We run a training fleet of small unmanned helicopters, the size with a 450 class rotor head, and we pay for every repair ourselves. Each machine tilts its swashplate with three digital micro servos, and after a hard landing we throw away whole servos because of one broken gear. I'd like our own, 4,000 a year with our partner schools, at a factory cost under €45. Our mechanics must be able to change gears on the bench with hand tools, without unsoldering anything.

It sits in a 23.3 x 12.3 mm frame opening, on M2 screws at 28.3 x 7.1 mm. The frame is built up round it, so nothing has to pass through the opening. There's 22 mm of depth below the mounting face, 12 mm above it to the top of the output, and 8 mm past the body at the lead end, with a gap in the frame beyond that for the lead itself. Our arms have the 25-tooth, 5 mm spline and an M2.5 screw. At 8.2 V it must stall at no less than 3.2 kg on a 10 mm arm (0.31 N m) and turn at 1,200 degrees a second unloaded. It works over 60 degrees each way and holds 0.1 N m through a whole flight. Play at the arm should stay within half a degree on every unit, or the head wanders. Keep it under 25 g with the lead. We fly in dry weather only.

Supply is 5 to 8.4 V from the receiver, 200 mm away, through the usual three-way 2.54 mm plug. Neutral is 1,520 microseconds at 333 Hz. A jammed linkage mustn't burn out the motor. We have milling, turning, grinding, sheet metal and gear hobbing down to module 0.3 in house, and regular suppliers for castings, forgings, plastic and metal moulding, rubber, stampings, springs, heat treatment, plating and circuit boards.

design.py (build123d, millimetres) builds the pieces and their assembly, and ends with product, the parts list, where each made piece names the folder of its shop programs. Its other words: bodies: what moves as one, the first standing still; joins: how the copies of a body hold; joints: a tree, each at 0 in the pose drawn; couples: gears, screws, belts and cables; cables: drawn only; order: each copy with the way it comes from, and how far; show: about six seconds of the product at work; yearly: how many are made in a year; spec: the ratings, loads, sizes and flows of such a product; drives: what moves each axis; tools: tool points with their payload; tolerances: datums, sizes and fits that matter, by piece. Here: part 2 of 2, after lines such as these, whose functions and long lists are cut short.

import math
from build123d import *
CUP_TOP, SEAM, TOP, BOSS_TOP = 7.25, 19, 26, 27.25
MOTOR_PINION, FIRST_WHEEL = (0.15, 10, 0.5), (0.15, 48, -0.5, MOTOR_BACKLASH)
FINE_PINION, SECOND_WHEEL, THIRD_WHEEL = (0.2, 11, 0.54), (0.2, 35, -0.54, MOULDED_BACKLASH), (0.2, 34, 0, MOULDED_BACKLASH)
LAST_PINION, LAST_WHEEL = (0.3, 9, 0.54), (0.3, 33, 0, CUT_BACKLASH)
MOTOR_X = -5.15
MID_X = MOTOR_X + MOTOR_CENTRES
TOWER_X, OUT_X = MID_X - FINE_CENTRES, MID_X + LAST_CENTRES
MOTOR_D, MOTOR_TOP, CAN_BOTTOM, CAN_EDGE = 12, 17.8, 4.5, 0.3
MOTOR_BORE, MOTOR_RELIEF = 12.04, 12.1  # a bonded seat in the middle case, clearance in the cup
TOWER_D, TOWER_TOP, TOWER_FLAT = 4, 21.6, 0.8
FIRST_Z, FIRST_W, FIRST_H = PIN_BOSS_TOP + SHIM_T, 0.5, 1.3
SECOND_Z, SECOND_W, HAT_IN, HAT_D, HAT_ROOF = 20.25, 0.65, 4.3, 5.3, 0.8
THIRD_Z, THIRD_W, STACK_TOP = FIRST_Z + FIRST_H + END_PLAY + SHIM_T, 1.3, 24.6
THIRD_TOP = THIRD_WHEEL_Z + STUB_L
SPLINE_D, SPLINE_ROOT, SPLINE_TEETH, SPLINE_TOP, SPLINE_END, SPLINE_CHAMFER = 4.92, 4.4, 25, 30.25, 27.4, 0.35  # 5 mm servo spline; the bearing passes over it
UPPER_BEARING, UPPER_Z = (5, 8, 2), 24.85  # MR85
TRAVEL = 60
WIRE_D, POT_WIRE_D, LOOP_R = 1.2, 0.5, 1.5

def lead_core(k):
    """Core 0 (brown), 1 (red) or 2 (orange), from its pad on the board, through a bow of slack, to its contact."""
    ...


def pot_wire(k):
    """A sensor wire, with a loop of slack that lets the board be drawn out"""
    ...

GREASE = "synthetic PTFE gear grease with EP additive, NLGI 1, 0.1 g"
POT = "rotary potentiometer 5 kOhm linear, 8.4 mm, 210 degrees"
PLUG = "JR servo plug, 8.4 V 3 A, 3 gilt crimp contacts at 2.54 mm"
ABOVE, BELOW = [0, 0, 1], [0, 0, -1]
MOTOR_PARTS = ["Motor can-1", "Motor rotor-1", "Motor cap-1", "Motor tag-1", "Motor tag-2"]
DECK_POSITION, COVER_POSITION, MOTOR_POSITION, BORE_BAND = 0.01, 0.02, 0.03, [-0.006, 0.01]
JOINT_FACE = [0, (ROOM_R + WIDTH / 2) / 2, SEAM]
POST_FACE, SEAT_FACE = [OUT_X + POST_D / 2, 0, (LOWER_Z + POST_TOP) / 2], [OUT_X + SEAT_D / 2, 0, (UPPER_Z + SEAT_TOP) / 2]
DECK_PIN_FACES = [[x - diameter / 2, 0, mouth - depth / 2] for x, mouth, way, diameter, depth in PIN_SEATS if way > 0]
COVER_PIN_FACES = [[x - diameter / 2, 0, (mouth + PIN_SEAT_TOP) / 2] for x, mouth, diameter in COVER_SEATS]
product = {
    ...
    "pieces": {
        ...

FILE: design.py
        "Motor dowel": {"bought": "hardened ground dowel pin 1 h4 x 2", "material": "bearing steel 100Cr6", "finish": "steel"},
        "Shim": {"bought": "shim washer 1.2x1.8x0.1", "material": "phosphor bronze", "finish": "brass"},
        "Tower shim": {"bought": "shim washer 1x1.8x0.1", "material": "phosphor bronze", "finish": "brass"},
        "Bearing shim": {"bought": "shim washer 3x4x0.1", "material": "stainless steel 304", "finish": "steel"},
        "Upper inner ring": {"bought": "ball bearing MR85 5x8x2", "material": "bearing steel 100Cr6", "finish": "steel", "grams": 0.1},
        "Upper outer ring": {"bought": "ball bearing MR85 5x8x2", "material": "bearing steel 100Cr6", "finish": "steel", "grams": 0.17},
        "Lower inner ring": {"bought": "open ball bearing 618/3 3x7x2", "material": "bearing steel 100Cr6", "finish": "steel", "grams": 0.09},
        "Lower outer ring": {"bought": "open ball bearing 618/3 3x7x2", "material": "bearing steel 100Cr6", "finish": "steel", "grams": 0.23},
        "Pot body": {"bought": POT, "material": "PBT-GF30", "finish": "black plastic", "grams": 0.25},
        "Pot shaft": {"bought": POT, "material": "brass", "finish": "brass", "grams": 0.2},
        "Plug housing": {"bought": PLUG, "material": "PA6", "finish": "#38383a plastic", "grams": 0.17},
        "Plug contact": {"bought": PLUG, "material": "phosphor bronze", "finish": "gold", "grams": 0.06},
    },
    # Each bearing's balls and cage are counted with its outer ring, and the shims, which float on their shafts, with the case
    "bodies": {
        "case": ["Bottom cup-1", "Middle case-1", "Gear cover-1"],
        "output": ["Output gear-1", "Pot coupling-1", "Upper inner ring-1", "Lower outer ring-1", "Pot shaft-1"],
        "third gear": ["Third gear-1", "Third pinion-1"],
        "second gear": ["Second gear-1"],
        "first gear": ["First gear-1"],
        "rotor": ["Motor rotor-1", "Motor pinion-1"],
    },
    # Both inner rings are slip fits, so that the gears can be changed once the cover is off
    # Motor, pinion and upper bearing are bonded with a retaining compound that bears 200 C; the lead is bonded into the boot with rubber-toughened cyanoacrylate
    "joins": [
        ["Motor can-1", "Middle case-1", "glue"],
        ["Pot body-1", "Middle case-1", "glue"],
        ["Motor pinion-1", "Motor rotor-1", "glue"],
        ["Motor dowel-1", "Middle case-1", "press"],
        ["Middle pin-1", "Middle case-1", "press"],
        ["Tower pin-1", "Middle case-1", "press"],
        ["Third gear-1", "Third pinion-1", "press"],
        ["Pot coupling-1", "Output gear-1", "press"],
        ["Pot shaft-1", "Pot coupling-1", "press"],
        ["Upper outer ring-1", "Gear cover-1", "glue"],
        ["Lower outer ring-1", "Output gear-1", "press"],
        ["Control board-1", "Motor tag-1", "solder"],
        ["Control board-1", "Motor tag-2", "solder"],
        ["Insulating film-1", "Bottom cup-1", "glue"],
    ],
    "tolerances": {
        "Middle case": {"general": "ISO 2768-mK", "datums": [JOINT_FACE, POST_FACE, DECK_PIN_FACES[1]], "features": [
            {"at": POST_FACE, "size": "h7"},
            *[{"at": at, "size": "H7", "position": DECK_POSITION} for at in DECK_PIN_FACES],
            {"at": [MOTOR_X + MOTOR_BORE / 2, 0, (CUP_TOP + MOTOR_TOP) / 2], "size": "H7", "position": MOTOR_POSITION}]},
        "Gear cover": {"general": "ISO 2768-mK", "datums": [JOINT_FACE, SEAT_FACE, COVER_PIN_FACES[1]], "features": [
            {"at": at, "size": "H7", "position": COVER_POSITION} for at in COVER_PIN_FACES]},
        "First gear": {"features": [{"at": [0, 0, FIRST_H / 2], "size": BORE_BAND}]},
        "Second gear": {"features": [{"at": [0, 0, (TOWER_TOP + STACK_TOP) / 2 - SECOND_Z], "size": BORE_BAND}]},
        "Third pinion": {"features": [{"at": [0, 0, (THIRD_TOP - THIRD_Z) / 2], "size": BORE_BAND}]},
    },
    "joints": [
        {"name": "output", "type": "hinge", "on": "case", "moves": "output", "at": [OUT_X, 0, UPPER_Z], "axis": ABOVE, "range": [-TRAVEL, TRAVEL]},
        {"name": "third gear", "type": "hinge", "on": "case", "moves": "third gear", "at": [MID_X, 0, THIRD_Z], "axis": ABOVE},
        {"name": "second gear", "type": "hinge", "on": "case", "moves": "second gear", "at": [TOWER_X, 0, TOWER_TOP], "axis": ABOVE},
        {"name": "first gear", "type": "hinge", "on": "case", "moves": "first gear", "at": [MID_X, 0, FIRST_Z], "axis": ABOVE},
        {"name": "rotor", "type": "hinge", "on": "case", "moves": "rotor", "at": [MOTOR_X, 0, MOTOR_TOP], "axis": ABOVE},
    ],
    "couples": [
        {"follows": "third gear", "drive": "output", "ratio": -LAST_WHEEL[1] / LAST_PINION[1], "between": ["Third pinion-1", "Output gear-1"]},
        {"follows": "second gear", "drive": "third gear", "ratio": -THIRD_WHEEL[1] / FINE_PINION[1], "between": ["Second gear-1", "Third gear-1"]},
        {"follows": "first gear", "drive": "second gear", "ratio": -SECOND_WHEEL[1] / FINE_PINION[1], "between": ["First gear-1", "Second gear-1"]},
        {"follows": "rotor", "drive": "first gear", "ratio": -FIRST_WHEEL[1] / MOTOR_PINION[1], "between": ["Motor pinion-1", "First gear-1"]},
    ],
    # There is no holding brake: the drive holds its place under power, and the gears can be turned back by hand without it
    # Greased teeth and pins have a friction of about 0.1, which leaves 0.75 of the torque; the rating still holds at 0.13
    # At 8.2 V: 2.6 mN m x 173 x 0.75 = 0.34 N m at stall, and 35,100 rpm / 173 = 1,215 degrees a second without load
    "drives": [{"joint": "output", "by": ["Motor can-1", "Motor rotor-1"], "rated": 0.1, "peak": 0.31, "speed": 1200, "brake": False}],
    # The load is no weight on the spline: it pulls sideways on the user's arm, 3.2 kg at 10 mm at stall and a third of that for long
    "tools": [{"on": "Output gear-1", "at": [OUT_X, 0, SPLINE_TOP], "payload_kg": 3.2}],
    # Supply: 5 to 8.4 V from the receiver, 1.3 A at stall, by the red and brown cores to J1; taking it away stops the drive
    # Logic: 3.3 V, 10 mA, from regulator U2, for controller U1 and the potentiometer
    # Command: pulses of 1,520 microseconds at neutral, by the orange core to J1 and U1
    # Motor: bridge Q1 to Q4 (5 A at least; 2.6 A on reversal) with level shifters Q5 and Q6, to its two tags, M1; both low sides together brake it
    # Drive: one high side stays on while the opposite low side is pulsed at 25 kHz; C6 and C7 hold the other high side off, and U1 leaves 0.15 ms of dead time in a leg
    # Stall guard: when the angle stands still for 1 s at over a third of full drive, U1 holds the drive at a third (1.2 W) until the output moves again
    # Sensor: the potentiometer's ends and wiper, by three wires to RV1's pads and U1's converter
    # The flat lead is one ribbon, drawn as its three cores
    "cables": [
        *[{"d": WIRE_D, "finish": colour, "through": lead_core(k)} for k, colour in enumerate(("#6b5048 plastic", "#e3261f plastic", "#fb8f3c plastic"))],
        *[{"d": POT_WIRE_D, "finish": colour, "through": pot_wire(k)} for k, colour in enumerate(("black plastic", "white plastic", "red plastic"))],
    ],
    "order": [
        {"put": ["Middle case-1"]},
        # The pins are pressed to their floors before the motor goes in, with an anvil in its bore
        {"put": ["Middle pin-1", "Tower pin-1"], "from": ABOVE, "travel": 8},
        {"put": ["Motor dowel-1"], "from": BELOW, "travel": 14},
        {"group": "motor", "steps": [{"put": MOTOR_PARTS}, {"put": ["Motor pinion-1"], "from": ABOVE, "travel": 3}]},
        {"put": ["@motor"], "from": BELOW, "travel": 16},
        {"put": ["Pot body-1", "Pot shaft-1"], "from": BELOW, "travel": 20},
        # Each gear's bore is filled with grease before it goes on, and its teeth and shims are greased once it is in mesh
        {"put": ["Shim-1", "Tower shim-1", "Bearing shim-1"], "from": ABOVE, "travel": 8},
        {"put": ["First gear-1"], "from": ABOVE, "travel": 8},
        {"put": ["Second gear-1"], "from": ABOVE, "travel": 8},
        {"put": ["Shim-2"], "from": ABOVE, "travel": 6},
        # Both outer rings are fixed on the bench, so that no force goes through the balls
        {"group": "output", "steps": [
            {"put": ["Output gear-1"]},
            {"put": ["Pot coupling-1"], "from": BELOW, "travel": 5},
            {"put": ["Lower inner ring-1", "Lower outer ring-1"], "from": BELOW, "travel": 4}]},
        # The sensor's flat, in view over the post, is turned to neutral, and an anvil backs the sensor; the output gear meshes with nothing yet
        {"put": ["@output"], "from": ABOVE, "travel": 8},
        # The press narrows the third pinion's bore under the wheel, so that bore is sized last: lapped and gauged to its band once the wheel is on
        {"group": "third", "steps": [{"put": ["Third pinion-1"]}, {"put": ["Third gear-1"], "from": ABOVE, "travel": 3}]},
        {"put": ["@third"], "from": ABOVE, "travel": 10},
        {"put": ["Shim-3", "Tower shim-2"], "from": ABOVE, "travel": 7},
        # The cover takes its fits one after another: spline and journal, lip, middle pin, tower pin
        {"group": "cover", "steps": [{"put": ["Gear cover-1"]}, {"put": ["Upper inner ring-1", "Upper outer ring-1"], "from": BELOW, "travel": 9}]},
        {"put": ["@cover"], "from": ABOVE, "travel": 14},
        # The lead, with boot and plug already on it, and the sensor wires are soldered to the board before it goes on the motor's tags
        {"put": ["Boot-1"], "from": BELOW, "travel": 6},
        {"put": ["Control board-1"], "from": BELOW, "travel": 4},
        {"group": "cup", "steps": [{"put": ["Bottom cup-1"]}, {"put": ["Insulating film-1"], "from": ABOVE, "travel": 9}]},
        {"put": ["@cup"], "from": BELOW, "travel": 9},
        {"put": [f"Case screw-{k}" for k in (1, 2, 3, 4)], "from": BELOW, "travel": 25},
        {"put": ["Plug housing-1", "Plug contact-1", "Plug contact-2", "Plug contact-3"], "from": ABOVE, "travel": 30},
    ],
    "show": [
        {"move": {"output": TRAVEL}, "seconds": 1.2},
        {"move": {"output": -TRAVEL}, "seconds": 2},
        {"move": {"output": TRAVEL / 3}, "seconds": 1},
        {"move": {"output": -TRAVEL / 3}, "seconds": 0.8},
        {"move": {"output": 0}, "seconds": 1},
    ],
    "spec": {"grams": 19.87, "volts": 8.4, "watts": 11, "lubricant": GREASE, "mates": [["Output gear-1", "M2.5"]],
             "loads": [{"joint": "output", "newton_metres": 0.31},
                       {"on": "Output gear-1", "newtons": 31, "way": [0, -1, 0], "at": [OUT_X, 0, SPLINE_TOP]}]},
}
